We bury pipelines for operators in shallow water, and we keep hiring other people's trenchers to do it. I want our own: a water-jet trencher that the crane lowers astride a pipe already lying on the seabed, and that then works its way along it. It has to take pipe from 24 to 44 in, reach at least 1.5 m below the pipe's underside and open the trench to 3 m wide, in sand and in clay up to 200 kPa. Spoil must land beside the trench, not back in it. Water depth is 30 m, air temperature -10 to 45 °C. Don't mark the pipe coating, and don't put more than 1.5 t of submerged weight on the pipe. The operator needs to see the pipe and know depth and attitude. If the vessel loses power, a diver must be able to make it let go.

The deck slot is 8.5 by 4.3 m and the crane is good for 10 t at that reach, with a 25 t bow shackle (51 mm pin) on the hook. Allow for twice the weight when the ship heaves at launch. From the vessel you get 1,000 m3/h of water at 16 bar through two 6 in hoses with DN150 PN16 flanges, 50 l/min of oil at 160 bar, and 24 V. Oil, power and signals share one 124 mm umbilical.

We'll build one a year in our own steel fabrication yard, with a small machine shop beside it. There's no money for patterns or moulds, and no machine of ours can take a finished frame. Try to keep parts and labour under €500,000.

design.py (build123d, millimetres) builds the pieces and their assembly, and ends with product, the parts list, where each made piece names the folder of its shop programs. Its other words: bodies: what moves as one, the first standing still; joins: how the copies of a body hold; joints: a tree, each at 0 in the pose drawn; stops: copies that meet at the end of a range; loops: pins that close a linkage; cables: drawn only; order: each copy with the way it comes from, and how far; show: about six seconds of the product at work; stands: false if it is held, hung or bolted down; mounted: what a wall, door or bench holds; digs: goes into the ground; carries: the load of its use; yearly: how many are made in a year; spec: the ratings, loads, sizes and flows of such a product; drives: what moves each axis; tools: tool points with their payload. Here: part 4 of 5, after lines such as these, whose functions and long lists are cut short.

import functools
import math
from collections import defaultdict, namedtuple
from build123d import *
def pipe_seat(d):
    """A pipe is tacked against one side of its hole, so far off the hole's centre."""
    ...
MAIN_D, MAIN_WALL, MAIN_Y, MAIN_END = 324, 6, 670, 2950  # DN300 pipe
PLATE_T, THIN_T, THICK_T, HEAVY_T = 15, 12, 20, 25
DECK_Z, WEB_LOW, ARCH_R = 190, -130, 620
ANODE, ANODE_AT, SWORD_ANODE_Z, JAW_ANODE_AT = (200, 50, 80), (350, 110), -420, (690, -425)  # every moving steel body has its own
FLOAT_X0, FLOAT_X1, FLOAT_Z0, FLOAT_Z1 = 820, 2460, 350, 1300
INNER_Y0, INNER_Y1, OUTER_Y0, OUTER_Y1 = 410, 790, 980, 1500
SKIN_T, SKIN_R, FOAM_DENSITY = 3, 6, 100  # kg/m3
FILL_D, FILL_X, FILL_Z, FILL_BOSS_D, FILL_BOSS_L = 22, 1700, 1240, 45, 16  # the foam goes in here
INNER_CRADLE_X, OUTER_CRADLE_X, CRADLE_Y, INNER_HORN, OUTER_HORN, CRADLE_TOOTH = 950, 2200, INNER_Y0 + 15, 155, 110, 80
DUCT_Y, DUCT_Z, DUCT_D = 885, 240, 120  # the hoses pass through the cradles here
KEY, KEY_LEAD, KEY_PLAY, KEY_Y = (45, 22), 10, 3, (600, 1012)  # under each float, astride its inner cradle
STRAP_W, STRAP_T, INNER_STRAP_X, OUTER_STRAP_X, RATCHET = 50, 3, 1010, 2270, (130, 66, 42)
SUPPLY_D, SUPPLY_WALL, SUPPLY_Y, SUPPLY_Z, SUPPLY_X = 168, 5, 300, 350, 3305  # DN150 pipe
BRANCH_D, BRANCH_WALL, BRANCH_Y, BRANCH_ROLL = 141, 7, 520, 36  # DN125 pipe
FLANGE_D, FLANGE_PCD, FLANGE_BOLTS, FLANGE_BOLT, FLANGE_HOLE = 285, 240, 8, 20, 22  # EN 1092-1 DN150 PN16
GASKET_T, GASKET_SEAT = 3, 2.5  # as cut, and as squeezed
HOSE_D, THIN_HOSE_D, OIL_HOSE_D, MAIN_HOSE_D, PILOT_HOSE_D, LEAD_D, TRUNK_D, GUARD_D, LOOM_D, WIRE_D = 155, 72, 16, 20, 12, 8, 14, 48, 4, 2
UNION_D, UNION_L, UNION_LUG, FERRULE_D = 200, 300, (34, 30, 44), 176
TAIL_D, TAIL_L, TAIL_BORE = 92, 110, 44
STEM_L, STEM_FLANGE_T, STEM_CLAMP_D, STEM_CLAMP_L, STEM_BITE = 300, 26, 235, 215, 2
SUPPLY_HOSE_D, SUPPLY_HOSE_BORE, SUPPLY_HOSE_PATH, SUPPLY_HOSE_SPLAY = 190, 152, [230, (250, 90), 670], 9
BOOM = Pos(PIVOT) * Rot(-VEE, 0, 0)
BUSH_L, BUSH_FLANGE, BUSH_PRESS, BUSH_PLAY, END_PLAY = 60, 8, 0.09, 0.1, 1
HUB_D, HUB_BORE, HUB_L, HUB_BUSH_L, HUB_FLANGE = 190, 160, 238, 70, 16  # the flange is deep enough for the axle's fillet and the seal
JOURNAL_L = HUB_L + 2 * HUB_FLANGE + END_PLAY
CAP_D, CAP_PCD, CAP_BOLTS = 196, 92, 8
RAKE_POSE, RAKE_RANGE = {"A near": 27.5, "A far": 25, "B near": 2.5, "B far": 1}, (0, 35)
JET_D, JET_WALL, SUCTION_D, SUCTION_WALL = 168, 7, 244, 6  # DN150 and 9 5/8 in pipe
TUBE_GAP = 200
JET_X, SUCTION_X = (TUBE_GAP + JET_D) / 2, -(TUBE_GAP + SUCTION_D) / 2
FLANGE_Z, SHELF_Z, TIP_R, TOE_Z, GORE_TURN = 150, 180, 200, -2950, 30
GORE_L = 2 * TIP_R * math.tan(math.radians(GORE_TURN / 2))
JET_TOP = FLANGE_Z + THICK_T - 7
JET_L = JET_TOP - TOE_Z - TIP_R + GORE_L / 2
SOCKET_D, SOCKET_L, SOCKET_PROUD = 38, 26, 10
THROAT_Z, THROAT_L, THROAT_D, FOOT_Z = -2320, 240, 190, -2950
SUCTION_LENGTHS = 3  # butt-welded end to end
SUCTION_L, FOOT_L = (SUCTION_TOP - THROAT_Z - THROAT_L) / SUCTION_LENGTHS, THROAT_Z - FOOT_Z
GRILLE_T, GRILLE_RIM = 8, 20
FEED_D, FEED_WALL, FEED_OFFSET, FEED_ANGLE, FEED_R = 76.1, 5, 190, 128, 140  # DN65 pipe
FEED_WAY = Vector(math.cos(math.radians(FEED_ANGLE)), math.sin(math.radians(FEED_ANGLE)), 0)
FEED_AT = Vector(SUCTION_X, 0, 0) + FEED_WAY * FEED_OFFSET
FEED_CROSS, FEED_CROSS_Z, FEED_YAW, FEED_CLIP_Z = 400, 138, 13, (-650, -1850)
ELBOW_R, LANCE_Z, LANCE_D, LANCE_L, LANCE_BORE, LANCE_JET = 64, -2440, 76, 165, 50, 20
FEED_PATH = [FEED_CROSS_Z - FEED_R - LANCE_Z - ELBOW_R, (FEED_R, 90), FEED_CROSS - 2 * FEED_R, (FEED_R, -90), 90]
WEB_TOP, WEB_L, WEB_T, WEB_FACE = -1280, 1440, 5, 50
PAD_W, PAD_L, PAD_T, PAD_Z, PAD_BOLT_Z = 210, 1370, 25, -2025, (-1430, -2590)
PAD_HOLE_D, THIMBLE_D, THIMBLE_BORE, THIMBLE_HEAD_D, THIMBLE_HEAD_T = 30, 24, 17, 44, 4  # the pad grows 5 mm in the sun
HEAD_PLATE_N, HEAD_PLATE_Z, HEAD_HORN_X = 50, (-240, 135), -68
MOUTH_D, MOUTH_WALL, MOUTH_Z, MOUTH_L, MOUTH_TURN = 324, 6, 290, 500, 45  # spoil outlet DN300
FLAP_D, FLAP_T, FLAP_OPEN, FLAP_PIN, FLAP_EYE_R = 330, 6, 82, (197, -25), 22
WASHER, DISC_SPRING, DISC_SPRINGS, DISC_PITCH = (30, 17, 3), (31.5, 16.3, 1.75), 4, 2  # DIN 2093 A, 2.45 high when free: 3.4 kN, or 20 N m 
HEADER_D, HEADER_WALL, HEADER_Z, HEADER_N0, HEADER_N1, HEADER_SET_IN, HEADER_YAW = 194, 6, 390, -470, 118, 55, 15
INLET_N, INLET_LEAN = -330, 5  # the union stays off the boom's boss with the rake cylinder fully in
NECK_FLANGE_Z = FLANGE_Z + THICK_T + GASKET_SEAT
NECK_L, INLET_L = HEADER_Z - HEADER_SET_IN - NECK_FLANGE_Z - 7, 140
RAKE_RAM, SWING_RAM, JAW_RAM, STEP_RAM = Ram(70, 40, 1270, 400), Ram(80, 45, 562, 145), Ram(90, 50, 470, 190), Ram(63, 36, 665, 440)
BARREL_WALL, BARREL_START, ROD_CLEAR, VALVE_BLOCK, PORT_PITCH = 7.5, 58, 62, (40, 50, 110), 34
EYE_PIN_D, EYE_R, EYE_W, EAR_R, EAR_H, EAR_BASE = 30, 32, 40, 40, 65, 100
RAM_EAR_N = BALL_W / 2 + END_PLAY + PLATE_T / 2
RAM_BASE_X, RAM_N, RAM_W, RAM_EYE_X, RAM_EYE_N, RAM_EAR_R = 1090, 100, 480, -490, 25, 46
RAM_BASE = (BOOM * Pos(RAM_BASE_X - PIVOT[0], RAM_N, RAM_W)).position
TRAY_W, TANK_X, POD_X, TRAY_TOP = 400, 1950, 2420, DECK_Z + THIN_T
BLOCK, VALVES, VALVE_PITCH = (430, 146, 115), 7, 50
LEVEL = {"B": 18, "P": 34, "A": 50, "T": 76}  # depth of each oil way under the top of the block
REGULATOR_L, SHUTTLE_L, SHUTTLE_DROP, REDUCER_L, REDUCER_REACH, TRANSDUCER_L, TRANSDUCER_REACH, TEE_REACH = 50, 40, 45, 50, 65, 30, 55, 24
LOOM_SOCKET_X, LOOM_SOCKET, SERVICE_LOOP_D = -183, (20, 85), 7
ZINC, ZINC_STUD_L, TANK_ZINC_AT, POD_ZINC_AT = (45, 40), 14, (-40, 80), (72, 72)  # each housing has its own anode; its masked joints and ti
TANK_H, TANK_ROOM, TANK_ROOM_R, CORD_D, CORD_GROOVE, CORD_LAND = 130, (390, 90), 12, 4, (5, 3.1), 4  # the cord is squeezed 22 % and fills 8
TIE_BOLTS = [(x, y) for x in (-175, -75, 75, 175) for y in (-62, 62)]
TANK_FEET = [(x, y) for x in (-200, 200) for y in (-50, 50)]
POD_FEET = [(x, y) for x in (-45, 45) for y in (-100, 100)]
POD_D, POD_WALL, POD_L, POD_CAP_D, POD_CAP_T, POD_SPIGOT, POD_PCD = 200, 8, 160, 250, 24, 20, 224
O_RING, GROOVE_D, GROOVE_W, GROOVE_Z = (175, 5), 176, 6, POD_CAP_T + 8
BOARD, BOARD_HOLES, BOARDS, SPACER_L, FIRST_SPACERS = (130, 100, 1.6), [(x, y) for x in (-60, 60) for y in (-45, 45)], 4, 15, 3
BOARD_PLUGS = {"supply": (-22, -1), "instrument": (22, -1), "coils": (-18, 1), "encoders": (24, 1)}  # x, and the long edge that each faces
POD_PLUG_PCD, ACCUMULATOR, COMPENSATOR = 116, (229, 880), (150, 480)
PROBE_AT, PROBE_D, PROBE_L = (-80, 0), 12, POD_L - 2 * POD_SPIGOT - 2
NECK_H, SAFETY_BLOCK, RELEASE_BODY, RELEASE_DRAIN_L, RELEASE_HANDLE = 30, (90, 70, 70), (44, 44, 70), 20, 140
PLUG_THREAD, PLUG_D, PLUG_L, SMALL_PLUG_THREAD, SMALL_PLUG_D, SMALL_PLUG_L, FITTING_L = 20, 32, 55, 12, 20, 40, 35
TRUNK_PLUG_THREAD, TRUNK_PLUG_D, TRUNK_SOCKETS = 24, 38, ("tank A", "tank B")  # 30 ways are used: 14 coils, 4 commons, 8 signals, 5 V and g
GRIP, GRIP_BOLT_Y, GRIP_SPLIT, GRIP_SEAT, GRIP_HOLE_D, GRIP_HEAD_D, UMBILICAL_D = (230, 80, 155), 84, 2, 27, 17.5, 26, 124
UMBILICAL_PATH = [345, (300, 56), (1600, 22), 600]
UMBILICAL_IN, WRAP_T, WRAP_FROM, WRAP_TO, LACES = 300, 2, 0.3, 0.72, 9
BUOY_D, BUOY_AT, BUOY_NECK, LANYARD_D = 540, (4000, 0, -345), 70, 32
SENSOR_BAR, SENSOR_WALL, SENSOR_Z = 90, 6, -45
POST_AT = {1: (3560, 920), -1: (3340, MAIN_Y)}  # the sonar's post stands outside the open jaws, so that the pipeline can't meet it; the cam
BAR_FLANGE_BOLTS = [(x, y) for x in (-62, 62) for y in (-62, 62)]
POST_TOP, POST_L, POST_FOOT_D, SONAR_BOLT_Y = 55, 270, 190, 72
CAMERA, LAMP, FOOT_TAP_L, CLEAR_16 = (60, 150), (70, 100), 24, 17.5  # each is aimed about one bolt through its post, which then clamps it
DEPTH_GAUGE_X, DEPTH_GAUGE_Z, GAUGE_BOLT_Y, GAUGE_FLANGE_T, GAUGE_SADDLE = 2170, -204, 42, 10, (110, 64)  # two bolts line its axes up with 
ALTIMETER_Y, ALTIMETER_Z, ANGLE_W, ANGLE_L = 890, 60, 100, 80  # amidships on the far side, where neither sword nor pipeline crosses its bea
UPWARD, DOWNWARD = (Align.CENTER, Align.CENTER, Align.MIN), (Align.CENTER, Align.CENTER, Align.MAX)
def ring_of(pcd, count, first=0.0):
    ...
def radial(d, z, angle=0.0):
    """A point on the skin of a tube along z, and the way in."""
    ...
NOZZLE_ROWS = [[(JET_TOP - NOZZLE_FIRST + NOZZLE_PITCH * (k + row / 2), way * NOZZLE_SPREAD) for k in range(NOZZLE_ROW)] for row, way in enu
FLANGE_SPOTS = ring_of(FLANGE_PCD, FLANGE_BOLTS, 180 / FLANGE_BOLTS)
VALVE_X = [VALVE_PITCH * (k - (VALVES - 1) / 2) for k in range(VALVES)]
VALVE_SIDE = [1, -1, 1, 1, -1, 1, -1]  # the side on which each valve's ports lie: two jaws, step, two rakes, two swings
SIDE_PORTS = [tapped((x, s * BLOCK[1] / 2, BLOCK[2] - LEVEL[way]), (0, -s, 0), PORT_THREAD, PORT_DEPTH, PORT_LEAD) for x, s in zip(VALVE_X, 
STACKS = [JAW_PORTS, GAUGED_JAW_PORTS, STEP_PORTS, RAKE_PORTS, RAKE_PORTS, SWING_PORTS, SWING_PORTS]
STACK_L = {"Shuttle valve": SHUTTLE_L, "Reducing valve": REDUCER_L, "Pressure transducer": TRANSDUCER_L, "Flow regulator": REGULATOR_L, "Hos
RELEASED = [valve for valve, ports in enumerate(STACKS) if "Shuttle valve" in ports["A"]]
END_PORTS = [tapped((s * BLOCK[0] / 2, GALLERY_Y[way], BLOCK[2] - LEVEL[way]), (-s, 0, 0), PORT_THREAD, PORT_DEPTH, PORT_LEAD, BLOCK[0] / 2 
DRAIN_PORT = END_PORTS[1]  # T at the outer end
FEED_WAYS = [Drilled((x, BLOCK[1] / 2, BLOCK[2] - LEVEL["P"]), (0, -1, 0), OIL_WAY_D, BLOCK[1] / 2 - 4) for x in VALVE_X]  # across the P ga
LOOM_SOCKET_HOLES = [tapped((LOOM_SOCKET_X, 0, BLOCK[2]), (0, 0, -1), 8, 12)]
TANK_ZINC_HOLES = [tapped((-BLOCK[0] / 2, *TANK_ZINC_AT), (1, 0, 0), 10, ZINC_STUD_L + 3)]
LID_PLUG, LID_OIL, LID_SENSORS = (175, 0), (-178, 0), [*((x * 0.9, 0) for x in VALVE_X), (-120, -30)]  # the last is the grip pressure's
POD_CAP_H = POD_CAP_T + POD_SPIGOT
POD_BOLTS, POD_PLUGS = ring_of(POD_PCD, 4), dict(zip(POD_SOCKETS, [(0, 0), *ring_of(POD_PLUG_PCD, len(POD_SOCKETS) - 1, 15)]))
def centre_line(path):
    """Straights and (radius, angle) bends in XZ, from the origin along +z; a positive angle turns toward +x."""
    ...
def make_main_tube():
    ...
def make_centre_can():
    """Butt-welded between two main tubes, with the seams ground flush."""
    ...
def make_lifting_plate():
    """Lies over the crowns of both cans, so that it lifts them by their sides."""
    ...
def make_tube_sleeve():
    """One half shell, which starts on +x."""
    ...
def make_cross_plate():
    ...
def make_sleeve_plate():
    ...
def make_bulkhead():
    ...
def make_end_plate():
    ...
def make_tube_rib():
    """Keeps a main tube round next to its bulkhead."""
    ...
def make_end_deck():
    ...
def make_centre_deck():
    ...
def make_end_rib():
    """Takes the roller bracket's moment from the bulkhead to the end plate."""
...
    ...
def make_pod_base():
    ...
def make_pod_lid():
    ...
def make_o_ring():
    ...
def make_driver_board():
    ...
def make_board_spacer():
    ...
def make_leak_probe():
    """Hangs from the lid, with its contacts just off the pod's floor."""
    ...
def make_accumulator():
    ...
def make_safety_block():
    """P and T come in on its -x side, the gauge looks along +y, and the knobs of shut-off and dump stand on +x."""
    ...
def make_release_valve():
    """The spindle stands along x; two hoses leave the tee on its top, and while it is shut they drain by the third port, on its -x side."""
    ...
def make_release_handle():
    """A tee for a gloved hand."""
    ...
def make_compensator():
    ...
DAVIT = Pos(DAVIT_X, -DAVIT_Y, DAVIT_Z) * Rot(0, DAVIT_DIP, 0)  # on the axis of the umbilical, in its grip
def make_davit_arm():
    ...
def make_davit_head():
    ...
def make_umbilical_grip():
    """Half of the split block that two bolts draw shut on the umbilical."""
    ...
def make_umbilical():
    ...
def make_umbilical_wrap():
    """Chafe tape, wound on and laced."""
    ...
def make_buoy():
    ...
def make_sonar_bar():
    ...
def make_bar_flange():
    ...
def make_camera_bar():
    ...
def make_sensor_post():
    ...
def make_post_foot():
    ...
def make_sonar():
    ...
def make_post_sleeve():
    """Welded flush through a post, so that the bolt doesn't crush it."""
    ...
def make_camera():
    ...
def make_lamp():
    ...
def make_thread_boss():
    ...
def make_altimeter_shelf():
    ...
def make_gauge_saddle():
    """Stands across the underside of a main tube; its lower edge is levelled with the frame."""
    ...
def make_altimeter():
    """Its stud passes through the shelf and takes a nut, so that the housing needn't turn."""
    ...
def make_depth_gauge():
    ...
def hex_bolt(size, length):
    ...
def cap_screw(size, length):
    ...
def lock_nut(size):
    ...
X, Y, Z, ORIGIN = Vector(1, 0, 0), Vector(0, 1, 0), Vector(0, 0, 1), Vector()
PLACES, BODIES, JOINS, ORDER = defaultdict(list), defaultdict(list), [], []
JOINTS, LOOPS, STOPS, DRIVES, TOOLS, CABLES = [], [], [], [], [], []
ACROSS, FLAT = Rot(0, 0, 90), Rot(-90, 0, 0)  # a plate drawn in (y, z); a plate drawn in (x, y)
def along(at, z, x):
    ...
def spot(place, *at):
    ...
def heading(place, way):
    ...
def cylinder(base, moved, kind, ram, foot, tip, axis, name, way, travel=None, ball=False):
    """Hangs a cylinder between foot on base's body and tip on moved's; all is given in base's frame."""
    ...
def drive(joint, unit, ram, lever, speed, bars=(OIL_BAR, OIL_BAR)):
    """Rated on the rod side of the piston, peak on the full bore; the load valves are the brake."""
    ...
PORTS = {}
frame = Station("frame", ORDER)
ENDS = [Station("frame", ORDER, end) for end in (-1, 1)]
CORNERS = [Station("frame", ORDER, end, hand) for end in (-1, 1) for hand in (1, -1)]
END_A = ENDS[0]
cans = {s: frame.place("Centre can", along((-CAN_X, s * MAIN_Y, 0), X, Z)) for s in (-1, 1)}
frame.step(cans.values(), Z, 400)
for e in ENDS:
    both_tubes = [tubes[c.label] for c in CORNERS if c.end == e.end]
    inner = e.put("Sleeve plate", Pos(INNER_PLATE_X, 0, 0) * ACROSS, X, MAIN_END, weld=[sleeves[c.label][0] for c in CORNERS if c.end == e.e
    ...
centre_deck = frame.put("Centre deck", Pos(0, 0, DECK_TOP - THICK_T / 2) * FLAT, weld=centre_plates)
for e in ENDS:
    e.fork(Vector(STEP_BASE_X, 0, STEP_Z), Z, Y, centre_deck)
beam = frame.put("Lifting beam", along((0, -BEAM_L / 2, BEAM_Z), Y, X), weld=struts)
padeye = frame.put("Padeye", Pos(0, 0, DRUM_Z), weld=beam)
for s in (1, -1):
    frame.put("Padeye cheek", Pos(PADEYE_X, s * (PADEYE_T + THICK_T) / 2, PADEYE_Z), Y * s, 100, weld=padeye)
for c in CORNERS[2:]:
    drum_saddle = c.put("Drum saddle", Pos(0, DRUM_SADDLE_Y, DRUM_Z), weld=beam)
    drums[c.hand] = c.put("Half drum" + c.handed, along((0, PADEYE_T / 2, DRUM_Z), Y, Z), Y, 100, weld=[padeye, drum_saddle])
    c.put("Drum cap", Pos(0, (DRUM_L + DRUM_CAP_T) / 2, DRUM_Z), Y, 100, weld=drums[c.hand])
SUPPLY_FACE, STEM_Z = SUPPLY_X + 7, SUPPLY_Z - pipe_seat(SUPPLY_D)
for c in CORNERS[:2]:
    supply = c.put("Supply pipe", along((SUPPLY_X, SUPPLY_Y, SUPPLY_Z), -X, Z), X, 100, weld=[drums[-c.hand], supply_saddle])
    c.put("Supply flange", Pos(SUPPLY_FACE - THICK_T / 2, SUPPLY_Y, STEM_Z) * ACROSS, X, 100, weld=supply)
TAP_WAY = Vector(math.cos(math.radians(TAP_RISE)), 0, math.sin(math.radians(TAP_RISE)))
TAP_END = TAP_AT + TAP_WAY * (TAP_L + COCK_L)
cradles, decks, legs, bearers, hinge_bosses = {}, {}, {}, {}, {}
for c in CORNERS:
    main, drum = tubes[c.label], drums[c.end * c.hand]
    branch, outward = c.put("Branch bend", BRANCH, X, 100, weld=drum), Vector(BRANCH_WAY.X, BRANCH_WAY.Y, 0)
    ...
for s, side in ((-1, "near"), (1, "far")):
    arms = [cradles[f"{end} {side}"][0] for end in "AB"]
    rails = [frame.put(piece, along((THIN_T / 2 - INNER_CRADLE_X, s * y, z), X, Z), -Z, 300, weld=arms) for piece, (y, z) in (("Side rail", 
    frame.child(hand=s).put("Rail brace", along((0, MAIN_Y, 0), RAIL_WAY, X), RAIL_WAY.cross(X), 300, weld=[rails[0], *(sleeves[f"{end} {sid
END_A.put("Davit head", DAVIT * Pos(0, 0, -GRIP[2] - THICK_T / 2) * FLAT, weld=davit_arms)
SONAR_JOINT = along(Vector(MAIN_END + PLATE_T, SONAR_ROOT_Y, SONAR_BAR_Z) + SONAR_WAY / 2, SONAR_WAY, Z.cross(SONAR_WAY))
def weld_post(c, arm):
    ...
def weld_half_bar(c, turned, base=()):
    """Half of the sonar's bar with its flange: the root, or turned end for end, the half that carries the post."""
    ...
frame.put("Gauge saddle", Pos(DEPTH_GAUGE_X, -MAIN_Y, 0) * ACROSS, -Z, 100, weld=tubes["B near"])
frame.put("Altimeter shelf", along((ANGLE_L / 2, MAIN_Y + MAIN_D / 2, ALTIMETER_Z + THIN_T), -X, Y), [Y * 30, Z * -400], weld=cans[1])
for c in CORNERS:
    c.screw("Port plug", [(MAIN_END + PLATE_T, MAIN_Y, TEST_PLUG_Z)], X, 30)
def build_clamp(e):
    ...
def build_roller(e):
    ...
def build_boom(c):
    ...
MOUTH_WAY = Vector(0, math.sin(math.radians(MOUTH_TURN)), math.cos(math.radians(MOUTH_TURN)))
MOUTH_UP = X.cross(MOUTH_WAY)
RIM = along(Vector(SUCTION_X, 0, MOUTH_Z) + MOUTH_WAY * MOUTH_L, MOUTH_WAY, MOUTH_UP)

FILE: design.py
FEED = along(FEED_AT + Z * (LANCE_Z + ELBOW_R), Z, X.rotate(Axis.Z, FEED_YAW))
FEED_END = spot(FEED, centre_line(FEED_PATH) @ 1)
FLANGE_X = JET_X + pipe_seat(JET_D)
HEADER = Pos(JET_X, 0, HEADER_Z) * Rot(0, 0, HEADER_YAW)
INLET = HEADER * Pos(0, INLET_N, 0) * Rot(0, -INLET_LEAN, 0) * Pos(0, 0, HEADER_SET_IN)
SWORDS = {}


def weld_sockets(sword, tube, at, row):
    seats = [at * Plane(radial(JET_D + 2 * SOCKET_PROUD, z, angle)[0], z_dir=X.rotate(Axis.Z, angle)).location for z, angle in row]
    sword.step([sword.place("Nozzle socket", seat, weld=tube) for seat in seats], heading(seats[0], Z), 60)
    return seats


def weld_sword(sword):
    """Returns the hub, the places of the nozzles row by row, the mouth and its lug."""
    lengths = []
    for k, piece in enumerate(["Suction tube"] * (SUCTION_LENGTHS - 1) + ["Suction head"]):
        lengths.append(sword.put(piece, Pos(SUCTION_X, 0, THROAT_Z + THROAT_L + k * SUCTION_L), weld=lengths[-1:]))
    lowest, middle, suction = lengths
    throat = sword.put("Eductor throat", Pos(SUCTION_X, 0, THROAT_Z), -Z, 100, weld=lowest)
    sword.put("Anode", along((SUCTION_X + SUCTION_D / 2, 0, SWORD_ANODE_Z), X, Z), X, 100, weld=suction)
    foot = sword.put("Suction foot", along((SUCTION_X, 0, FOOT_Z), Z, FEED_WAY), -Z, 100, weld=throat)
    sword.put("Inlet grille", Pos(SUCTION_X, 0, FOOT_Z - GRILLE_T / 2) * FLAT, -Z, 100, weld=foot)
    lance = sword.put("Eductor lance", along(FEED_AT - FEED_WAY * ELBOW_R + Z * LANCE_Z, -FEED_WAY, Z), FEED_WAY, 200, weld=foot)
    elbow = sword.put("Feed elbow", along(FEED_AT - FEED_WAY * ELBOW_R + Z * LANCE_Z, FEED_WAY, Z), FEED_WAY, 100, weld=lance)
    clips = [sword.put("Feed clip", Pos(SUCTION_X, 0, z) * Rot(0, 0, FEED_ANGLE) * FLAT, FEED_WAY, 100, weld=tube) for z, tube in zip(FEED_CLIP_Z, (middle, lowest))]
    tie = sword.put("Tie plate", Pos(0, 0, WEB_TOP - WEB_L - THIN_T / 2) * FLAT, X, 200, weld=foot)
    at = along((JET_X, 0, JET_TOP), -Z, X)
    jet = last = sword.put("Jet tube", at, X, 200, weld=tie)
    for s in (1, -1):
        web = sword.put("Sword web", Pos(0, s * (WEB_FACE - WEB_T / 2), 0), Y * s, 150, weld=[middle, lowest, throat, foot, tie, jet])
        sword.thread_bosses([(0, s * WEB_FACE, z) for z in PAD_BOLT_Z], Y * s, web)
    rows = [weld_sockets(sword, jet, at, [(z, angle * sword.hand) for z, angle in row]) for row in NOZZLE_ROWS]
    at = at * Pos(0, 0, JET_L) * Rot(0, -GORE_TURN, 0)
    for _ in range(2):
        last = sword.put("Tip gore", at, heading(at, X), 200, weld=last)
        rows.append(weld_sockets(sword, last, at, [(GORE_L / 2, 0)]))
        at = at * Pos(0, 0, GORE_L) * Rot(0, -GORE_TURN, 0)
    toe = sword.put("Toe tube", at, -Z, 200, weld=last)
    sword.put("Toe cap", Pos(THIN_T / 2 - TUBE_GAP / 2, 0, TOE_Z) * ACROSS, -Z, 200, weld=[toe, foot])
    plates = [sword.put("Head plate", Pos(0, s * (HEAD_PLATE_N + THIN_T / 2), 0), Y * s, 150, weld=[suction, jet]) for s in (1, -1)]
    hub = sword.put("Sword hub", along((0, -HUB_L / 2, 0), Y, -Z), Y, HUB_L + 20, weld=plates)
    sword.put("Jet flange", Pos(FLANGE_X, 0, FLANGE_Z + THICK_T / 2) * FLAT, weld=jet)
    shelf = sword.put("Head shelf", Pos(0, 0, SHELF_Z + THICK_T / 2) * FLAT, weld=[suction, *plates])
    for n, root in zip(LEVER_N, GUSSET_ROOT):
        sword.put("Shelf gusset", Pos(root - GUSSET_ROOT[0], n, 0), -X, 300, weld=[suction, shelf])
    stub = sword.put("Mouth stub", along((SUCTION_X, 0, SHELF_Z + THICK_T), Z, Y), weld=shelf)
    mouth = sword.put("Spoil mouth", along((SUCTION_X, 0, MOUTH_Z), MOUTH_WAY, -MOUTH_UP), weld=stub)
    for n in LEVER_N:
        sword.put("Rake lever", Pos(0, n, 0), -X, 200, weld=shelf)
    lug = sword.put("Flap lug", RIM * Pos(0, THIN_T, 0), MOUTH_UP, 100, weld=mouth)
    feed = sword.put("Feed pipe", FEED, Y + FEED_WAY, 200, weld=[elbow, *clips])
    sword.put("Hose nipple", Pos(FEED_END), weld=feed)
    return hub, rows, mouth, lug


def build_header(sword):
    header = sword.child(steps=[])
    tube = header.put("Header" + sword.handed, HEADER * along((0, HEADER_N0, 0), Y, Z))
    for n, s in ((HEADER_N0, -1), (HEADER_N1, 1)):
        header.put("Header cap", HEADER * Pos(0, n + s * THIN_T / 2, 0), Y * s, 100, weld=tube)
    neck = header.put("Header neck", along((JET_X, 0, HEADER_Z - HEADER_SET_IN), -Z, X), -Z, 100, weld=tube)
    header.put("Neck flange", Pos(FLANGE_X, 0, NECK_FLANGE_Z + THICK_T / 2) * FLAT, -Z, 100, weld=neck)
    inlet = header.put("Header inlet", INLET, heading(INLET, Z), 100, weld=tube)
    header.put("Hose union", INLET * Pos(0, 0, INLET_L), heading(INLET, Z), 100, weld=inlet)
    sword.put("Gasket", Pos(FLANGE_X, 0, NECK_FLANGE_Z - GASKET_SEAT / 2) * FLAT, Z, 100)
    sword.bring(header, f"header {sword.label}", Z, 700)
    for x, y in FLANGE_SPOTS:
        sword.put("Flange bolt", Pos(FLANGE_X + x, y, NECK_FLANGE_Z + THICK_T), [Z * 62, Y * -700 if x < -BRANCH_D / 2 else X * 400])


def build_flap(sword, mouth, lug):
    name, hinge = f"flap {sword.label}", Vector(FLAP_PIN[0], 0, FLAP_PIN[1])
    flap = sword.child(name, [], RIM * Pos(hinge) * Rot(0, FLAP_OPEN, 0) * Pos(-hinge))
    lid = flap.put("Flap", Pos(0, 0, FLAP_T / 2) * FLAT)
    tongue = flap.put("Flap tongue", Location(), weld=lid)
    rim = sword.child(frame=RIM)
    rim.bring(flap, name, X, 200)
    rim.screw("Flap bolt", [hinge + Y * (1.5 * THIN_T)], Y, 80)
    for piece, depth in (("Flap washer", 0), ("Flap spring", WASHER[2]), ("Flap nut", WASHER[2] + DISC_SPRINGS * DISC_PITCH)):
        rim.screw(piece, [hinge - Y * (THIN_T / 2 + depth)], -Y, 45)
    JOINTS.append({"name": name, "type": "hinge", "on": sword.body, "moves": name, "at": rim.point(hinge), "axis": rim.axis(Y), "range": [-FLAP_OPEN, 0], "holds_by": [tongue, lug]})
    STOPS.extend({"joint": name, "at": at, "between": [piece, mouth]} for at, piece in ((-FLAP_OPEN, lid), (0, tongue)))


def build_sword(c, boom):
    name, pose = f"rake {c.label}", RAKE_POSE[c.label]
    sword = SWORDS[c.label] = boom.child(f"sword {c.label}", [], Rot(0, pose, 0))
    hub, rows, mouth, lug = weld_sword(sword)
    sword.bushes("Hub bush", "Hub wiper", hub, ORIGIN, Y, HUB_L, Z * -HUB_D / 2, [Z * -200, Y * 300])
    for row in rows:
        sword.step([sword.place("Nozzle", at) for at in row], heading(row[0], Z), 60)
    for s in (1, -1):
        sword.put("Guard pad", Pos(0, s * (WEB_FACE + PAD_T / 2), PAD_Z), Y * s, 150)
        for z in PAD_BOLT_Z:
            sword.put("Pad thimble", along((0, s * (WEB_FACE + PAD_T), z), Y * -s, X), Y * s, 50)
        sword.screw("Pad bolt", [(0, s * (WEB_FACE + PAD_T + THIMBLE_HEAD_T), z) for z in PAD_BOLT_Z], Y * s, 70)
    build_header(sword)
    build_flap(sword, mouth, lug)
    boom.bring(sword, sword.body, Y, 1200)
    boom.put("Axle cap", Pos(0, (JOURNAL_L + PLATE_T) / 2, 0), Y, 150)
    boom.screw("Cap bolt", [spot(along((0, JOURNAL_L / 2 + PLATE_T, 0), Y, X), x, y, 0) for x, y in ring_of(CAP_PCD, CAP_BOLTS)], Y, 50)
    normal, tip = heading(BOOM, Y), spot(sword.frame, RAM_EYE_X, RAM_EYE_N, RAM_W)
    unit = cylinder(c, sword, "Rake cylinder", RAKE_RAM, RAM_BASE, tip, -normal, name, heading(BOOM, Z), 150, ball=True)
    for station, at, keeper in ((c, RAM_BASE, -X), (c.child(sword.body), tip, -heading(sword.frame, Z))):
        station.pin("Ball pin", EYE_PIN_D, at + normal * (RAM_EAR_N + PLATE_T / 2), -normal, keeper, 120)
    c.put("Hose tail", along(TAP_END, TAP_WAY, Y), TAP_WAY, 40)
    sword.child(steps=ORDER).put("Hose tail", Pos(FEED_END), Z, 40)
    JOINTS.append({"name": name, "type": "hinge", "on": boom.body, "moves": sword.body, "at": boom.point(ORIGIN), "axis": boom.axis(Y), "range": [r - pose for r in RAKE_RANGE], "after": {f"swing {c.label}": 0}})
    drive(name, unit, RAKE_RAM, RAM_W / 1000, 2)
    DRIVES[-1]["with"] = f"swing {c.label}"  # the cylinder stands on the frame, so its stroke follows the swing too
    TOOLS.append({"on": f"Toe tube-{len(PLACES['Toe tube'])}", "at": sword.point(0, 0, TOE_Z - JET_D / 2), "payload_kg": 300})


def close_float(tank, y, way, seams):
    """Welds on a side, with the boss that the foam is poured through."""
    side = tank.put("Float side", Pos(0, y - way.Y * SKIN_T / 2, 0), way, 100, weld=seams)
    tank.put("Fill boss", along((FILL_X, y, FILL_Z), way, X), way, 100, weld=side)
    return side


def fill_float(tank, foam, place, skins, *sides):
    tank.lay(foam, place, "poured", glue=skins)
    for y, way in sides:
        tank.screw("Fill plug", [Vector(FILL_X, y, FILL_Z) + way * FILL_BOSS_L], way, 30)


def key_float(tank, y, floor, edge, roof):
    """Two keys locate the float on its inner cradle, so that the cradles' distance doesn't matter; two keep the straps from sliding down its roof."""
    for s in (1, -1):
        tank.put("Float key", Pos(INNER_CRADLE_X + s * (THIN_T / 2 + KEY_PLAY + KEY[0] / 2), y, FLOAT_Z0), -Z, 100, weld=floor)
    for at, uphill, out in map(roof_at, (INNER_STRAP_X - STRAP_W / 2 - END_PLAY, OUTER_STRAP_X + STRAP_W / 2 + END_PLAY)):
        tank.put("Float key", along(at + Y * edge + out * (THIN_T / 2), uphill, Y), out, 100, weld=roof)


def build_floats(c):
    for x in (INNER_CRADLE_X, OUTER_CRADLE_X):
        c.lay("Duct grommet", along((x, DUCT_Y, DUCT_Z), X, Z), "opened")
    inner, mid = c.child(steps=[]), Pos(0, (INNER_Y0 + INNER_Y1) / 2, 0)
    floor = inner.put("Float floor", mid * Pos((FLOAT_X0 + FLOAT_X1) / 2, 0, FLOAT_Z0 + SKIN_T / 2) * FLAT)
    roof, sides = inner.put("Inner roof", mid, Z, 1000, weld=floor), ((INNER_Y0, -Y), (INNER_Y1, Y))
    for y, way in sides:
        close_float(inner, y, way, [floor, roof])
    key_float(inner, KEY_Y[0], floor, INNER_Y0 + KEY[0], roof)
    fill_float(inner, "Inner foam", mid, [floor, roof], *sides)
    c.bring(inner, f"inner float {c.label}", [Z * (KEY[1] + 2), X * 75, Z * 85, X * 55, Z * 1200])
    outer = c.child(steps=[])
    hull = outer.put("Float hull" + c.handed, Location())
    lid = outer.put("Outer roof" + c.handed, Location(), Z, 1000, weld=hull)
    side = close_float(outer, OUTER_Y0, -Y, [hull, lid])
    for roof_point, uphill, out in map(roof_at, (INNER_STRAP_X, OUTER_STRAP_X)):
        outer.put("Float bridge", along(roof_point + Y * DUCT_Y - out * (THIN_T / 2), uphill, Y), -Y, 100, weld=side)
    key_float(outer, KEY_Y[1], hull, OUTER_Y1 - KEY[0], lid)
    fill_float(outer, "Outer foam" + c.handed, Location(), [hull, lid], (OUTER_Y0, -Y))
    c.bring(outer, f"outer float {c.label}", Y + Z, 1000)
    for piece in ("Inner strap", "Outer strap"):
        c.lay(piece + c.handed, Location(), "tied", tie=[roof, lid, bearers[c.label][0]])


TANK = Pos(TANK_X, 0, TRAY_TOP)
LID_Z = BLOCK[2] + TANK_H + THIN_T


def stacked(valve, way, count=None):
    """The end of so many fittings in a valve's port, or of all, in the tank's frame."""
    hole = SIDE_PORTS[2 * valve + "BA".index(way)]
    return Vector(hole.at) - Vector(hole.along) * sum(STACK_L[piece] for piece in STACKS[valve][way][:count])


def build_valve_tank(e):
    """The lid gets its connectors and looms on the bench, and is plugged to the coils by its service loop before it is bolted down."""
    tank = e.child(steps=[], frame=TANK)
    block = tank.put("Valve block", Location())
    for hole in FEED_WAYS:
        tank.put("Expander plug", Plane(hole.at, z_dir=Y).location, Y, 20, press=block)
    tank.screw("Solenoid valve", [(x, 0, BLOCK[2]) for x in VALVE_X], Z, 120)
    tank.screw("Loom socket", [LOOM_SOCKET_HOLES[0].at], Z, 120)
    for valve, ports in enumerate(STACKS):
        out = Y * VALVE_SIDE[valve]
        for way, stack in ports.items():
            for k, piece in enumerate(stack):
                arm = Z if way == "B" else -Z if valve in RELEASED else -X
                tank.put(piece, along(stacked(valve, way, k), out, arm), out, 30)
    for hole in END_PORTS:
        out = -Vector(hole.along)
        tank.put("Hose tee" if e.end > 0 and hole is DRAIN_PORT else "Hose fitting", along(hole.at, out, -Y), out, 30)
    tank.screw("Housing anode", [TANK_ZINC_HOLES[0].at], -X, 30)
    wall, sunk = tank.child(steps=[], frame=Pos(0, 0, BLOCK[2])), CORD_GROOVE[1] / 2
    wall.put("Tank wall", Location())
    for z, way in ((sunk, -Z), (TANK_H - sunk, Z)):
        wall.put("Tank seal", Pos(0, 0, z), way, 20)
    tank.bring(wall, f"tank wall {e.label[0]}", Z, 150)
    lid = tank.child(steps=[])
    lid.put("Tank lid", Pos(0, 0, LID_Z - THIN_T / 2) * Rot(90, 0, 0))
    lid.screw("Trunk connector", [(*LID_PLUG, LID_Z)], Z, 30)
    lid.screw("Hose fitting", [(*LID_OIL, LID_Z)], Z, 30)
    lid.screw("Sensor connector", [(x, y, LID_Z) for x, y in LID_SENSORS], Z, 30)
    tank.bring(lid, f"tank lid {e.label[0]}", Z, 50)
    tank.screw("Tank bolt", [(x, y, LID_Z) for x, y in TIE_BOLTS], Z, 180)
    e.bring(tank, f"valve tank {e.label[0]}", Z, 1200)
    e.screw("Foot bolt", [(TANK_X + x, y, DECK_Z) for x, y in TANK_FEET], -Z, 35)


POD_TOP = TRAY_TOP + 2 * POD_CAP_T + POD_L
POD_LID = Pos(POD_X, 0, POD_TOP) * Rot(180, 0, 0)
BOARD_Z = [POD_CAP_H + FIRST_SPACERS * SPACER_L + k * (SPACER_L + BOARD[2]) for k in range(BOARDS)]


def build_pod():
    """The boards hang from the lid, so that they are plugged up on the open bench and lift out with it."""
    pod = END_A.child(steps=[], frame=Pos(POD_X, 0, TRAY_TOP))
    base = pod.put("Pod base", Location())
    pod.lay("O-ring", Pos(0, 0, GROOVE_Z + GROOVE_W / 2), "opened", press=base)  # each ring is only stretched into its groove
    pod.put("Pod tube", Pos(0, 0, POD_CAP_T), Z, 200)
    lid = END_A.child(steps=[], frame=POD_LID)
    cap = lid.put("Pod lid", Location())
    lid.lay("O-ring", Pos(0, 0, GROOVE_Z + GROOVE_W / 2), "opened", press=cap)
    for socket, (x, y) in POD_PLUGS.items():
        lid.screw("Trunk connector" if socket in TRUNK_SOCKETS else "Connector", [(x, y, 0)], -Z, 30)
    lid.screw("Housing anode", [(*POD_ZINC_AT, 0)], -Z, 30)
    lid.screw("Leak probe", [(*PROBE_AT, POD_CAP_H)], Z, 20)
    for k in range(FIRST_SPACERS - 1):
        lid.screw("Board spacer", [(x, y, POD_CAP_H + k * SPACER_L) for x, y in BOARD_HOLES], Z, 20)
    for z in BOARD_Z:
        lid.screw("Board spacer", [(x, y, z - SPACER_L) for x, y in BOARD_HOLES], Z, 20)
        lid.put("Driver board", Pos(0, 0, z), Z, 100)
    lid.screw("Board screw", [(x, y, z + BOARD[2]) for x, y in BOARD_HOLES], Z, 20)
    pod.bring(lid, "pod lid", Z, POD_L)
    pod.screw("Pod bolt", [(x, y, POD_TOP - TRAY_TOP) for x, y in POD_BOLTS], Z, 220)
    END_A.bring(pod, "pod", Z, 1000)
    END_A.screw("Foot bolt", [(POD_X + x, y, DECK_Z) for x, y in POD_FEET], -Z, 35)


UMBILICAL = DAVIT * along((-UMBILICAL_IN, 0, 0), X, -Z)
BUOY = Vector(BUOY_AT)
KNOT = spot(UMBILICAL, centre_line(UMBILICAL_PATH) @ (WRAP_TO + 0.01))
KNOT_WAY = heading(UMBILICAL, centre_line(UMBILICAL_PATH) % (WRAP_TO + 0.01))
BUOY_EYE = BUOY + Z * (BUOY_D / 2 + 35)


def make_lanyard():
    """A rope with a hitch round the umbilical at the origin and another round the buoy's neck."""
    reach = BUOY_EYE - KNOT
    with BuildPart() as p:
        for at, way, d in ((ORIGIN, KNOT_WAY, UMBILICAL_D), (reach, Z, BUOY_NECK)):
            with Locations(Plane(at, z_dir=way)):
                Torus((d + LANYARD_D) / 2, LANYARD_D / 2)
        start = (reach - KNOT_WAY * reach.dot(KNOT_WAY)).normalized() * (UMBILICAL_D + LANYARD_D + 8) / 2
        end = reach - Vector(reach.X, reach.Y, 0).normalized() * (BUOY_NECK + LANYARD_D + 8) / 2
        with Locations(Plane(start, z_dir=end - start)):
            Cylinder(LANYARD_D / 2 - 3, (end - start).length, align=UPWARD)
    return p.part


SAFETY = Vector(POD_X, POD_FEET[1][1], TRAY_TOP + ACCUMULATOR[1] + NECK_H)
RELEASE = SAFETY + Z * SAFETY_BLOCK[2]


def fit_end_b():
    for piece, y in (("Accumulator", POD_FEET[1][1]), ("Compensator", POD_FEET[0][1])):
        frame.put(piece, Pos(POD_X, y, TRAY_TOP), Z, 1000)
    frame.screw("Foot bolt", [(POD_X + x, y, DECK_Z) for x, y in POD_FEET], -Z, 35)
    frame.put("Safety block", Pos(SAFETY))
    neck = RELEASE + Vector(RELEASE_BODY[0] / 2, 0, RELEASE_BODY[2] / 2)
    unit = [frame.child("release").place("Release handle", along(neck, X, Y)), frame.place("Release valve", Pos(RELEASE))]
    frame.step(unit, Z, 300)
    JOINTS.append({"name": "release", "type": "hinge", "on": "frame", "moves": "release", "at": frame.point(neck), "axis": [1, 0, 0], "range": [0, 90], "holds_by": unit})
    frame.put("Depth gauge", along((DEPTH_GAUGE_X, -MAIN_Y, DEPTH_GAUGE_Z), -Z, X), -Z, 100)
    frame.screw("Foot bolt", [(DEPTH_GAUGE_X, s * GAUGE_BOLT_Y - MAIN_Y, DEPTH_GAUGE_Z - GAUGE_FLANGE_T) for s in (1, -1)], -Z, 35)
    frame.put("Altimeter", along((0, ALTIMETER_Y, ALTIMETER_Z), -Z, X), -Z, 100)
    frame.screw("Altimeter nut", [(0, ALTIMETER_Y, ALTIMETER_Z + THIN_T)], Z, 30)


def fit_end_a():
    outrigger, joint = END_A.child(steps=[]), END_A.child(frame=SONAR_JOINT)
    weld_post(outrigger, weld_half_bar(outrigger, 180))
    END_A.bring(outrigger, "sonar post", X, 100)
    joint.screw("Joint bolt", [(x, y, THIN_T) for x, y in BAR_FLANGE_BOLTS], Z, 50)
    joint.screw("Joint nut", [(x, y, -THIN_T) for x, y in BAR_FLANGE_BOLTS], -Z, 30)
    for c, unit in zip(CORNERS, ("Lamp", "Camera")):
        post = Vector(*POST_AT[c.hand], SENSOR_Z)
        c.put(unit, along(post - Y * (SENSOR_BAR / 2), -Y, X), -Y, 100)
        c.screw("Post bolt", [post + Y * (SENSOR_BAR / 2)], Y, 120)
        c.put("Gasket", Pos(SUPPLY_FACE + GASKET_SEAT / 2, SUPPLY_Y, STEM_Z) * ACROSS, X, 100)
        at = along((SUPPLY_FACE + GASKET_SEAT, SUPPLY_Y, STEM_Z), X, -Z)
        stem = c.put("Hose stem", at, X, 100)
        c.screw("Stem bolt", [(SUPPLY_FACE - THICK_T, SUPPLY_Y + x, STEM_Z + y) for x, y in FLANGE_SPOTS], -X, 85)
        for x, y in FLANGE_SPOTS:
            c.put("Stem nut", along((SUPPLY_FACE + GASKET_SEAT + STEM_FLANGE_T, SUPPLY_Y + x, STEM_Z + y), X, Z), [X * 33, Vector(0, x, y) * 0.6])
        c.put("Supply hose", at * Pos(0, 0, STEM_L - STEM_CLAMP_L + 10) * Rot(0, 0, SUPPLY_HOSE_SPLAY), X, 300, clamp=stem)
    sonar = Vector(*POST_AT[1], POST_TOP - POST_L - THIN_T)
    END_A.put("Sonar", along(sonar, -Z, X), -Z, 100)
    END_A.screw("Foot bolt", [sonar + Vector(0, s * SONAR_BOLT_Y, THIN_T) for s in (1, -1)], Z, 35)
    grip, up = DAVIT * ACROSS, heading(DAVIT, Z)
    saddle = END_A.put("Umbilical grip", grip * Rot(0, 180, 0), up)
    cable = END_A.put("Umbilical", UMBILICAL, up, clamp=saddle)
    END_A.put("Umbilical grip", grip, up)
    END_A.screw("Grip bolt", [spot(grip, s * GRIP_BOLT_Y, 0, GRIP_SEAT) for s in (1, -1)], up, 360)
    END_A.lay("Umbilical wrap", UMBILICAL, "wound", linked=cable)  # wound tight and laced
    buoy = END_A.put("Buoy", Pos(BUOY), X, 600)
    END_A.lay("Lanyard", Pos(KNOT), "tied", linked=[cable, buoy])


for e in ENDS:
    build_valve_tank(e)
build_pod()
fit_end_a()
fit_end_b()
for e in ENDS:
    build_roller(e)
    build_clamp(e)
for c in CORNERS:
    build_sword(c, build_boom(c))
for c in CORNERS:
    build_floats(c)


# ---- Hoses and cables


def cable(d, *parts, finish="black rubber"):
    CABLES.append({"d": d, "finish": finish, "through": [stop for part in parts for stop in part]})


def tank_port(hole, reach=FITTING_L):
    return spot(TANK, Vector(hole.at) - Vector(hole.along) * reach)


def loom(e, valve, name, *corners, rise=0):
    """Two hoses and the encoder lead from a valve to its cylinder; each corner is a point and the offset between the three."""
    shell, ram = PORTS[name]
    side = e.child(hand=VALVE_SIDE[valve])
    for k, d in ((-1, OIL_HOSE_D), (0, OIL_HOSE_D), (1, LEAD_D)):
        path = [Vector(at) + Vector(spread) * k for at, spread in corners]
        if k < 1:
            port = spot(TANK, stacked(valve, "A" if k else "B"))
            start = [(port.X, abs(port.Y), port.Z)]
        else:
            plug = spot(TANK, LID_SENSORS[valve][0], 0, LID_Z + SMALL_PLUG_L)
            start = [plug, plug + Z * 35, *([plug + Z * 35 + Y * 120, (path[0].X, 120, path[0].Z)] if rise else [])]
            path[0] = path[0] if rise else Vector(path[-1].X, path[-1].Y, plug.Z + 35)
        end = Vector(ram.bore / 2 + BARREL_WALL - 5 + VALVE_BLOCK[0], 0, BARREL_START + 10 + VALVE_BLOCK[2] / 2 + k * PORT_PITCH)
        if rise:
            stops = side.run(d, *start, *path, *(side.local(shell.point(end + X * x)) for x in (rise, 0)))
            cable(d, stops[:-5], [[shell.body, *stop[1:]] for stop in stops[-5:]])
        else:
            cable(d, side.run(d, *start, *path), [shell.via(end, -X)])

def lay_oil(e):
    z, gap = TRAY_TOP + BLOCK[2] - LEVEL["B"], LEVEL["A"] - LEVEL["B"]
    for valve, hand in enumerate(VALVE_SIDE):
        x, c = TANK_X + VALVE_X[valve], e.child(hand=hand)
        leave = [((x, 230, z), Z * gap), ((x, 380, 236), Z * 22)]
        if valve < 2:
            other = e.child(hand=-hand).label
            loom(e, valve, f"jaw {other}", ((x, abs(stacked(valve, "B").Y) + 75, z), (0, -PORT_PITCH, gap)), ((x, 187, 620), -Y * PORT_PITCH))
        elif valve == 2:
            loom(e, valve, f"step {e.label[0]}", *leave, ((x, DUCT_Y, DUCT_Z), Z * 22), ((750, DUCT_Y, DUCT_Z), Z * 22), ((400, 780, 240), Z * 22), ((300, 300, 250), (25, 0, 12)),
                 ((203, 150, 250), X * PORT_PITCH), ((203, 150, 420), X * PORT_PITCH), rise=76)
        elif valve < 5:
            loom(e, valve, f"rake {c.label}", *leave, ((x, 600, 204), Z * 19), ((x, 820, 185), Z * 19), ((1400, 850, 130), Z * 20), ((1213, 1000, 150), (25, 0, 12)),
                 ((1213, 1240, 200), X * PORT_PITCH), ((1213, 1322, 495), X * PORT_PITCH), rise=65)
        else:
            loom(e, valve, f"swing {c.label}", ((x, 230, z), Z * gap), ((x + 40, 370, 240), Z * 22), ((2260, 370, 240), Z * 22), ((2350, 545, 240), (0, 25, 12)),
                 ((2476, 545, 240), Y * PORT_PITCH), ((2476, 545, 440), Y * PORT_PITCH), rise=72)
    tank = e.child(frame=TANK)
    gauge, socket = stacked(1, "B", 1) + Vector(0, VALVE_SIDE[1] * TRANSDUCER_L / 2, TRANSDUCER_REACH), Vector(*LID_SENSORS[-1], LID_Z + SMALL_PLUG_L)
    cable(LEAD_D, tank.run(LEAD_D, gauge, gauge + Z * 40, (socket.X, gauge.Y, socket.Z + 35), socket + Z * 35, socket))
    plug, under = LID_PLUG[0], LID_Z - 14
    for x in VALVE_X:
        for z, colour in ((80, "red"), (35, "red"), (68, "black")):  # the two coils and their common lead
            corners = ((LOOM_SOCKET_X, LOOM_SOCKET[0] / 2), (LOOM_SOCKET_X, 36), (x, 36), (x, 20))
            cable(WIRE_D, tank.run(WIRE_D, *((*corner, BLOCK[2] + z) for corner in corners)), finish=f"{colour} plastic")
    for x, y in LID_SENSORS:
        lane = [(x, 36, under - 15)] if y == 0 else []
        cable(LOOM_D, tank.run(LOOM_D, (x, y, under), (x, y, under - 15), *lane, (plug, y or 36, under - 15), (plug, 0, under - 15), (plug, 0, under)), finish="grey plastic")
    high, low, lane, d = under - 13, BLOCK[2] + 20, -37, SERVICE_LOOP_D  # 0.6 m: the lid lies beside the tank while it is plugged up
    cable(d, tank.run(d, (LOOM_SOCKET_X, 0, BLOCK[2] + LOOM_SOCKET[1]), (LOOM_SOCKET_X, 0, high), (VALVE_X[0], lane, high), (VALVE_X[0], lane, low), (plug + 6, lane, low),
                      (plug + 6, lane, low + 40), (plug + 6, -5, under - 25), (plug + 6, -5, under)), finish="black plastic")


def lay_water(c):
    sword = SWORDS[c.label]
    cable(HOSE_D, [c.via(BRANCH_END + BRANCH_WAY * UNION_L, BRANCH_WAY), c.via(*ARCHES[c.label]), sword.via(spot(INLET, 0, 0, INLET_L + UNION_L), -heading(INLET, Z))])
    over = [(TAP_END + TAP_WAY * TAIL_L, TAP_WAY), ((1280, 320, 1320), (1, 0.9, 0.45)), ((1640, 690, FLOAT_Z1 + 45), (1, 0.8, 0))]
    cable(THIN_HOSE_D, [c.via(*stop) for stop in over + BIGHTS[c.label[0]]], [sword.via(FEED_END + Z * TAIL_L, -Z)])


def fan(y, z, reach):
    """The first corners of a line that leaves the end of the umbilical."""
    return [spot(DAVIT, -UMBILICAL_IN - x, y, z) for x in (0, reach)]


def pod_plug(socket, rise):
    return [spot(POD_LID, *POD_PLUGS[socket], -PLUG_L - z) for z in (0, rise)]


def along_tube(side, y, z, x0, x1):
    return [(x, side * (DUCT_Y + y), DUCT_Z + z) for x in (x0, x1)]


def lay_supply():
    """In end A's frame: end B lies at -x."""
    a = END_A
    for s, (outer, inner) in zip((1, -1), zip(END_PORTS[:2], END_PORTS[2:])):
        port, d = tank_port(outer), MAIN_HOSE_D
        cable(d, a.run(d, *fan(s * 25, -35, 200), (2560, s * 180, 1150), (2278, s * 180, 700), (2278, s * 180, port.Z), (2278, port.Y, port.Z), port))
        port = tank_port(inner)
        cable(d, a.run(d, port, (1622, port.Y, port.Z), *along_tube(s, -36, 10, 1622, -1622), (-1622, -port.Y, port.Z), (-port.X, -port.Y, port.Z)))
    cable(TRUNK_D, a.run(TRUNK_D, *fan(0, 0, 330), *pod_plug("umbilical", 450)[::-1]))
    lid = spot(TANK, *LID_PLUG, LID_Z + PLUG_L)
    cable(TRUNK_D, a.run(TRUNK_D, *pod_plug("tank A", 130), lid + Z * 100, lid))

    def to_duct(socket, s, x, y, z):
        return [*pod_plug(socket, 70), (x, s * 185, 535), (x - 20, s * 185, 215), (x - 30, s * 450, 190), (x - 30, s * (DUCT_Y + y), 190), (2280, s * (DUCT_Y + y), DUCT_Z + z)]

    cable(TRUNK_D, a.run(TRUNK_D, *to_duct("tank B", -1, POD_X - 5, 30, -20), (-2150, -DUCT_Y - 30, DUCT_Z - 20), (-2150, -170, 300), (-2150, -170, 600), (-lid.X, 0, 600), (-lid.X, 0, lid.Z)))
    under = ALTIMETER_Z - 25
    cable(TRUNK_D, a.run(TRUNK_D, *to_duct("altimeter", -1, POD_X - 35, 8, -42), (700, -DUCT_Y - 8, DUCT_Z - 42), (260, -ALTIMETER_Y, DUCT_Z - 42), (260, -ALTIMETER_Y, under), (45, -ALTIMETER_Y, under)))
    under = DEPTH_GAUGE_Z - 25
    cable(TRUNK_D, a.run(TRUNK_D, *to_duct("depth gauge", 1, POD_X - 5, 30, -20), (-1850, DUCT_Y + 30, DUCT_Z - 20), (-1850, 860, -100), (-1950, MAIN_Y, under), (45 - DEPTH_GAUGE_X, MAIN_Y, under)))
    foot, (x, y), inside = POST_TOP - POST_L - THIN_T, POST_AT[1], SENSOR_BAR / 2 + 25
    guard = [a.via(*stop) for stop in (((3040, 560, -40), (0.2, 0.5, -1)), ((3255, 700, -215), (1, 0.5, 0)), ((3425, y - inside - LAMP[0] / 2, -125), (0.7, 0.1, 0.7)))]
    cable(GUARD_D, guard)  # a spiral guard on the bight of the lamp's lead
    camera = Vector(POST_AT[-1][0] - CAMERA[1] / 2, inside + CAMERA[0] / 2 - MAIN_Y, SENSOR_Z)
    for socket, s, rise, end, rest in (("sonar", 1, 75, [(3060, 640, -150), (3230, y - 60, -200), (3330, y, foot - 70), (x - 115, y, foot - 70)], []),
                                       ("lamp", 1, 130, [(3030, 530, 0)], [*guard, a.via((x - LAMP[1] / 2, y - inside - LAMP[0] / 2, SENSOR_Z), X)]),
                                       ("camera", -1, 75, [(3040, -600, -170), (3170, camera.Y, -170), (3170, camera.Y, SENSOR_Z), camera], [])):
        down = [(2700, s * 130, 420 + rise), (3030, s * 140, 330 + rise / 2), (3050, s * (140 + rise / 3), 170), (3025, s * 470, 80)]
        cable(TRUNK_D, a.run(TRUNK_D, *pod_plug(socket, rise), *down, *end)[:-1 if rest else None], rest)
    d = PILOT_HOSE_D
    neck, lid = Vector(POD_X, POD_FEET[0][1], TRAY_TOP + COMPENSATOR[1] + NECK_H / 2), spot(TANK, *LID_OIL, LID_Z + FITTING_L)
    cable(d, frame.run(d, neck - X * 16, (lid.X, neck.Y, neck.Z), lid + Z * 100, lid))
    cable(d, frame.run(d, neck - Y * 16, neck - Y * 140, (2380, -260, 200), (2380, -DUCT_Y - 30, 215), *along_tube(-1, 30, 15, 2280, -1740), (-1740, -600, 275), (-1740, -130, 275), (-1740, -130, 560), (-lid.X, 0, 560), (-lid.X, 0, lid.Z)))


def lay_release():
    """The accumulator is charged from P and dumped to T; a line on each side leads from the release valve through the shuttles of both tanks, and its third port drains them to T."""
    for hole, s in zip(END_PORTS, (1, -1)):
        port, inlet = tank_port(hole), SAFETY + Vector(-SAFETY_BLOCK[0] / 2 - 25, s * SAFETY_BLOCK[1] / 4, SAFETY_BLOCK[2] / 2)
        cable(OIL_HOSE_D, frame.run(OIL_HOSE_D, port, (2280, port.Y, port.Z), (2280, inlet.Y, inlet.Z), inlet))
    d, y, z = PILOT_HOSE_D, BLOCK[1] / 2 + SHUTTLE_L / 2, TRAY_TOP + BLOCK[2] - LEVEL["A"] - SHUTTLE_DROP
    drain, tee = RELEASE + Vector(-RELEASE_BODY[0] / 2 - RELEASE_DRAIN_L, 0, RELEASE_BODY[2] / 2), tank_port(DRAIN_PORT, FITTING_L - 14) - Y * TEE_REACH
    cable(d, frame.run(d, drain, (2230, drain.Y, drain.Z), (2230, tee.Y - 45, 400), tee - Y * 45, tee))
    for s in (1, -1):
        outlet = RELEASE + Vector(0, s * (RELEASE_BODY[1] / 2 + 15), RELEASE_BODY[2] - 10)
        tees = sorted((end * (TANK_X + VALVE_X[valve]) for end in (1, -1) for valve in RELEASED if VALVE_SIDE[valve] * end == s), reverse=True)
        ways = [[outlet, (POD_X, s * 230, outlet.Z), (2300, s * 230, 600), (2300, s * 230, z), (2240, s * y, z)], [],
                [(1675, s * y, z), *along_tube(s, -22, -26, 1675, -1675), (-1675, s * y, z)], []]
        for before, way, tee in zip([None, *tees], ways, tees):
            cable(d, frame.run(d, *([(before - 15, s * y, z)] if before else []), *way, (tee + 15, s * y, z)))


def wire_pod():
    """Multicore looms: each board takes its supply from the umbilical's socket, serves half of a tank and feeds its instruments."""
    lid, under, level = END_A.child(frame=POD_LID), 14, POD_CAP_H + 15
    for board, (tank, instruments) in enumerate((("tank A", ["lamp"]), ("tank A", ["sonar"]), ("tank B", ["camera"]), ("tank B", ["altimeter", "depth gauge"]))):
        z, lane = BOARD_Z[board] + BOARD[2] + 3.5, 69 + 5 * board
        for use, socket in (("supply", "umbilical"), ("coils", tank), ("encoders", tank), *(("instrument", socket) for socket in instruments)):
            (x, edge), plug = BOARD_PLUGS[use], POD_PLUGS[socket]
            cable(LOOM_D, lid.run(LOOM_D, (*plug, under), (*plug, level), (x, edge * lane, level), (x, edge * lane, z), (x, edge * (BOARD[1] / 2 - 5), z)), finish="grey plastic")
    x, edge = BOARD_PLUGS["instrument"]
    cable(WIRE_D, lid.run(WIRE_D, (PROBE_AT[0], edge * PROBE_D / 2, z), (PROBE_AT[0] + 8, edge * 52, z), (-40, edge * 72, z + 8), (x, edge * 72, z + 8), (x, edge * 62, z), (x, edge * (BOARD[1] / 2 - 5), z)), finish="grey plastic")
    # The camera's screened video pair goes straight from its socket to the umbilical's
    cable(LOOM_D, lid.run(LOOM_D, *((*POD_PLUGS[socket], z) for socket, z in (("camera", under), ("camera", level + 10), ("umbilical", level + 10), ("umbilical", under)))), finish="blue plastic")


# Every water hose is 3.4 m or longer, and 3.3 m reach a sword at full rake. With the swords upright the spare length lets the arches lean over.
ARCHES = {"A near": ((2200, 1100, 1830), (1, 0, 0)), "A far": ((2200, 1100, 1830), (1, 0, 0)), "B near": ((2640, 760, 2040), (1, 0.15, -0.55)), "B far": ((2620, 1570, 1970), (1, -0.1, -0.5))}
BIGHTS = {"A": [((2100, 885, FLOAT_Z1 + 30), (1, 0.1, -0.2)), ((2800, 800, 1060), (1, -0.1, -0.3)), ((3300, 760, 900), (1, 0.1, -0.3)), ((3560, 1020, 760), (0.1, 1, -0.4)), ((3400, 1350, 560), (-0.7, 0.7, -0.6))],
          "B": [((2140, 660, FLOAT_Z1 + 25), (1, -0.7, -0.4)), ((2620, 590, 1110), (1, 0.7, -0.3)), ((2740, 1290, 900), (0.1, 1, -0.9))]}
for c in CORNERS:
    lay_water(c)
for e in ENDS:
    lay_oil(e)
lay_supply()
lay_release()
wire_pod()


def copies(name, piece):
    return [place * piece for place in PLACES[name]]


if __name__ == "__main__":
    assembly = Compound(children=[
        *copies("Centre can", make_centre_can()),  # Centre can
        *copies("Lifting plate", make_lifting_plate()),  # Lifting plate
        *copies("Main tube", make_main_tube()),  # Main tube
        *copies("Cross plate", make_cross_plate()),  # Cross plate
        *copies("Tube sleeve", make_tube_sleeve()),  # Tube sleeve
        *copies("Sleeve plate", make_sleeve_plate()),  # Sleeve plate
        *copies("Tube rib", make_tube_rib()),  # Tube rib
        *copies("Bulkhead", make_bulkhead()),  # Bulkhead
        *copies("End plate", make_end_plate()),  # End plate
        *copies("End rib", make_end_rib()),  # End rib
        *copies("Anode", make_anode()),  # Anode
        *copies("Tray", make_tray()),  # Tray
        *copies("Centre deck", make_centre_deck()),  # Centre deck
        *copies("Ear", make_ear()),  # Ear
        *copies("Lifting strut", make_lifting_strut()),  # Lifting strut
        *copies("Lifting beam", make_lifting_beam()),  # Lifting beam
        *copies("Padeye", make_padeye()),  # Padeye
        *copies("Padeye cheek", make_padeye_cheek()),  # Padeye cheek
        *copies("Drum saddle", make_drum_saddle()),  # Drum saddle
        *copies("Half drum", make_half_drum()),  # Half drum
        *copies("Drum cap", make_drum_cap()),  # Drum cap
        *copies("Half drum mirrored", make_half_drum_mirrored()),  # Half drum mirrored
        *copies("Supply saddle", make_supply_saddle()),  # Supply saddle
        *copies("Supply pipe", make_supply_pipe()),  # Supply pipe
        *copies("Supply flange", make_supply_flange()),  # Supply flange
        *copies("Branch bend", make_branch_bend()),  # Branch bend
        *copies("Branch stay", make_branch_stay()),  # Branch stay
        *copies("Hose union", make_hose_union()),  # Hose union
        *copies("Tap pipe", make_tap_pipe()),  # Tap pipe
        *copies("Valve handle", make_valve_handle()),  # Valve handle
        *copies("Ball valve", make_ball_valve()),  # Ball valve
        *copies("Hose nipple", make_hose_nipple()),  # Hose nipple
        *copies("Hose tail", make_hose_tail()),  # Hose tail
        *copies("Inner cradle", make_inner_cradle()),  # Inner cradle
        *copies("Outer cradle", make_outer_cradle()),  # Outer cradle
        *copies("Bearer", make_bearer()),  # Bearer
        *copies("Ram ear", make_ram_ear()),  # Ram ear
        *copies("End deck", make_end_deck()),  # End deck
        *copies("Portal leg", make_portal_leg()),  # Portal leg
        *copies("Portal shoulder", make_portal_shoulder()),  # Portal shoulder
        *copies("Hinge lug", make_hinge_lug()),  # Hinge lug
        *copies("Hinge floor", make_hinge_floor()),  # Hinge floor
        *copies("Hinge roof", make_hinge_roof()),  # Hinge roof
        *copies("Hinge boss", make_hinge_boss()),  # Hinge boss
        *copies("Portal top", make_portal_top()),  # Portal top
        *copies("Side rail", make_side_rail()),  # Side rail
        *copies("Lower rail", make_lower_rail()),  # Lower rail
        *copies("Rail brace", make_rail_brace()),  # Rail brace
        *copies("Davit arm", make_davit_arm()),  # Davit arm
        *copies("Davit head", make_davit_head()),  # Davit head
        *copies("Sonar bar", make_sonar_bar()),  # Sonar bar
        *copies("Bar flange", make_bar_flange()),  # Bar flange
        *copies("Joint bolt", hex_bolt(12, 45)),  # Joint bolt
        *copies("Joint nut", lock_nut(12)),  # Joint nut
        *copies("Sensor post", make_sensor_post()),  # Sensor post
        *copies("Post foot", make_post_foot()),  # Post foot
        *copies("Post sleeve", make_post_sleeve()),  # Post sleeve
        *copies("Gauge saddle", make_gauge_saddle()),  # Gauge saddle
        *copies("Thread boss", make_thread_boss()),  # Thread boss
        *copies("Camera bar", make_camera_bar()),  # Camera bar
        *copies("Altimeter shelf", make_altimeter_shelf()),  # Altimeter shelf
        *copies("Valve block", make_valve_block()),  # Valve block
        *copies("Solenoid valve", make_solenoid_valve()),  # Solenoid valve
        *copies("Expander plug", make_expander_plug()),  # Expander plug
        *copies("Pressure transducer", make_pressure_transducer()),  # Pressure transducer
        *copies("Shuttle valve", make_shuttle_valve()),  # Shuttle valve
        *copies("Reducing valve", make_reducing_valve()),  # Reducing valve
        *copies("Flow regulator", make_flow_regulator()),  # Flow regulator
        *copies("Hose fitting", make_hose_fitting()),  # Hose fitting
        *copies("Hose tee", make_hose_tee()),  # Hose tee
        *copies("Loom socket", make_loom_socket()),  # Loom socket
        *copies("Housing anode", make_housing_anode()),  # Housing anode
        *copies("Tank wall", make_tank_wall()),  # Tank wall
        *copies("Tank seal", make_tank_seal()),  # Tank seal
        *copies("Tank lid", make_tank_lid()),  # Tank lid
        *copies("Tank bolt", hex_bolt(8, 160)),  # Tank bolt
        *copies("Connector", make_connector()),  # Connector
        *copies("Trunk connector", make_trunk_connector()),  # Trunk connector
        *copies("Sensor connector", make_sensor_connector()),  # Sensor connector
        *copies("Foot bolt", hex_bolt(10, 25)),  # Foot bolt
        *copies("Port plug", make_port_plug()),  # Port plug
        *copies("Pod base", make_pod_base()),  # Pod base
        *copies("O-ring", make_o_ring()),  # O-ring
        *copies("Board spacer", make_board_spacer()),  # Board spacer
        *copies("Driver board", make_driver_board()),  # Driver board
        *copies("Board screw", cap_screw(3, 6)),  # Board screw
        *copies("Pod tube", make_pod_tube()),  # Pod tube
        *copies("Pod lid", make_pod_lid()),  # Pod lid
        *copies("Leak probe", make_leak_probe()),  # Leak probe
        *copies("Pod bolt", hex_bolt(8, 200)),  # Pod bolt
        *copies("Lamp", make_lamp()),  # Lamp
        *copies("Gasket", make_gasket()),  # Gasket
        *copies("Hose stem", make_hose_stem()),  # Hose stem
        *copies("Stem bolt", hex_bolt(FLANGE_BOLT, 80)),  # Stem bolt
        *copies("Stem nut", lock_nut(FLANGE_BOLT)),  # Stem nut
        *copies("Flange bolt", hex_bolt(FLANGE_BOLT, 45)),  # Flange bolt
        *copies("Supply hose", make_supply_hose()),  # Supply hose
        *copies("Camera", make_camera()),  # Camera
        *copies("Post bolt", hex_bolt(16, 110)),  # Post bolt
        *copies("Sonar", make_sonar()),  # Sonar
        *copies("Umbilical grip", make_umbilical_grip()),  # Umbilical grip
        *copies("Umbilical", make_umbilical()),  # Umbilical
        *copies("Grip bolt", cap_screw(16, 200)),  # Grip bolt
        *copies("Umbilical wrap", make_umbilical_wrap()),  # Umbilical wrap
        *copies("Buoy", make_buoy()),  # Buoy
        *copies("Lanyard", make_lanyard()),  # Lanyard
        *copies("Accumulator", make_accumulator()),  # Accumulator
        *copies("Compensator", make_compensator()),  # Compensator
        *copies("Safety block", make_safety_block()),  # Safety block
        *copies("Release valve", make_release_valve()),  # Release valve
        *copies("Release handle", make_release_handle()),  # Release handle
        *copies("Depth gauge", make_depth_gauge()),  # Depth gauge
        *copies("Altimeter", make_altimeter()),  # Altimeter
        *copies("Altimeter nut", lock_nut(16)),  # Altimeter nut
        *copies("Roller bracket", make_roller_bracket()),  # Roller bracket
        *copies("Roller hanger", make_roller_hanger()),  # Roller hanger
        *copies("Top roller", make_top_roller()),  # Top roller
        *copies("Roller tyre", make_roller_tyre()),  # Roller tyre
        *copies("Roller pin", make_roller_pin()),  # Roller pin
        *copies("Keeper bolt", hex_bolt(8, 20)),  # Keeper bolt
        *copies("Bracket bolt", hex_bolt(16, 35)),  # Bracket bolt
        *copies("Yoke", make_yoke()),  # Yoke
        *copies("Guide housing", make_guide_housing()),  # Guide housing
        *copies("Anchor bar", make_anchor_bar()),  # Anchor bar
        *copies("Guide bush", make_guide_bush()),  # Guide bush
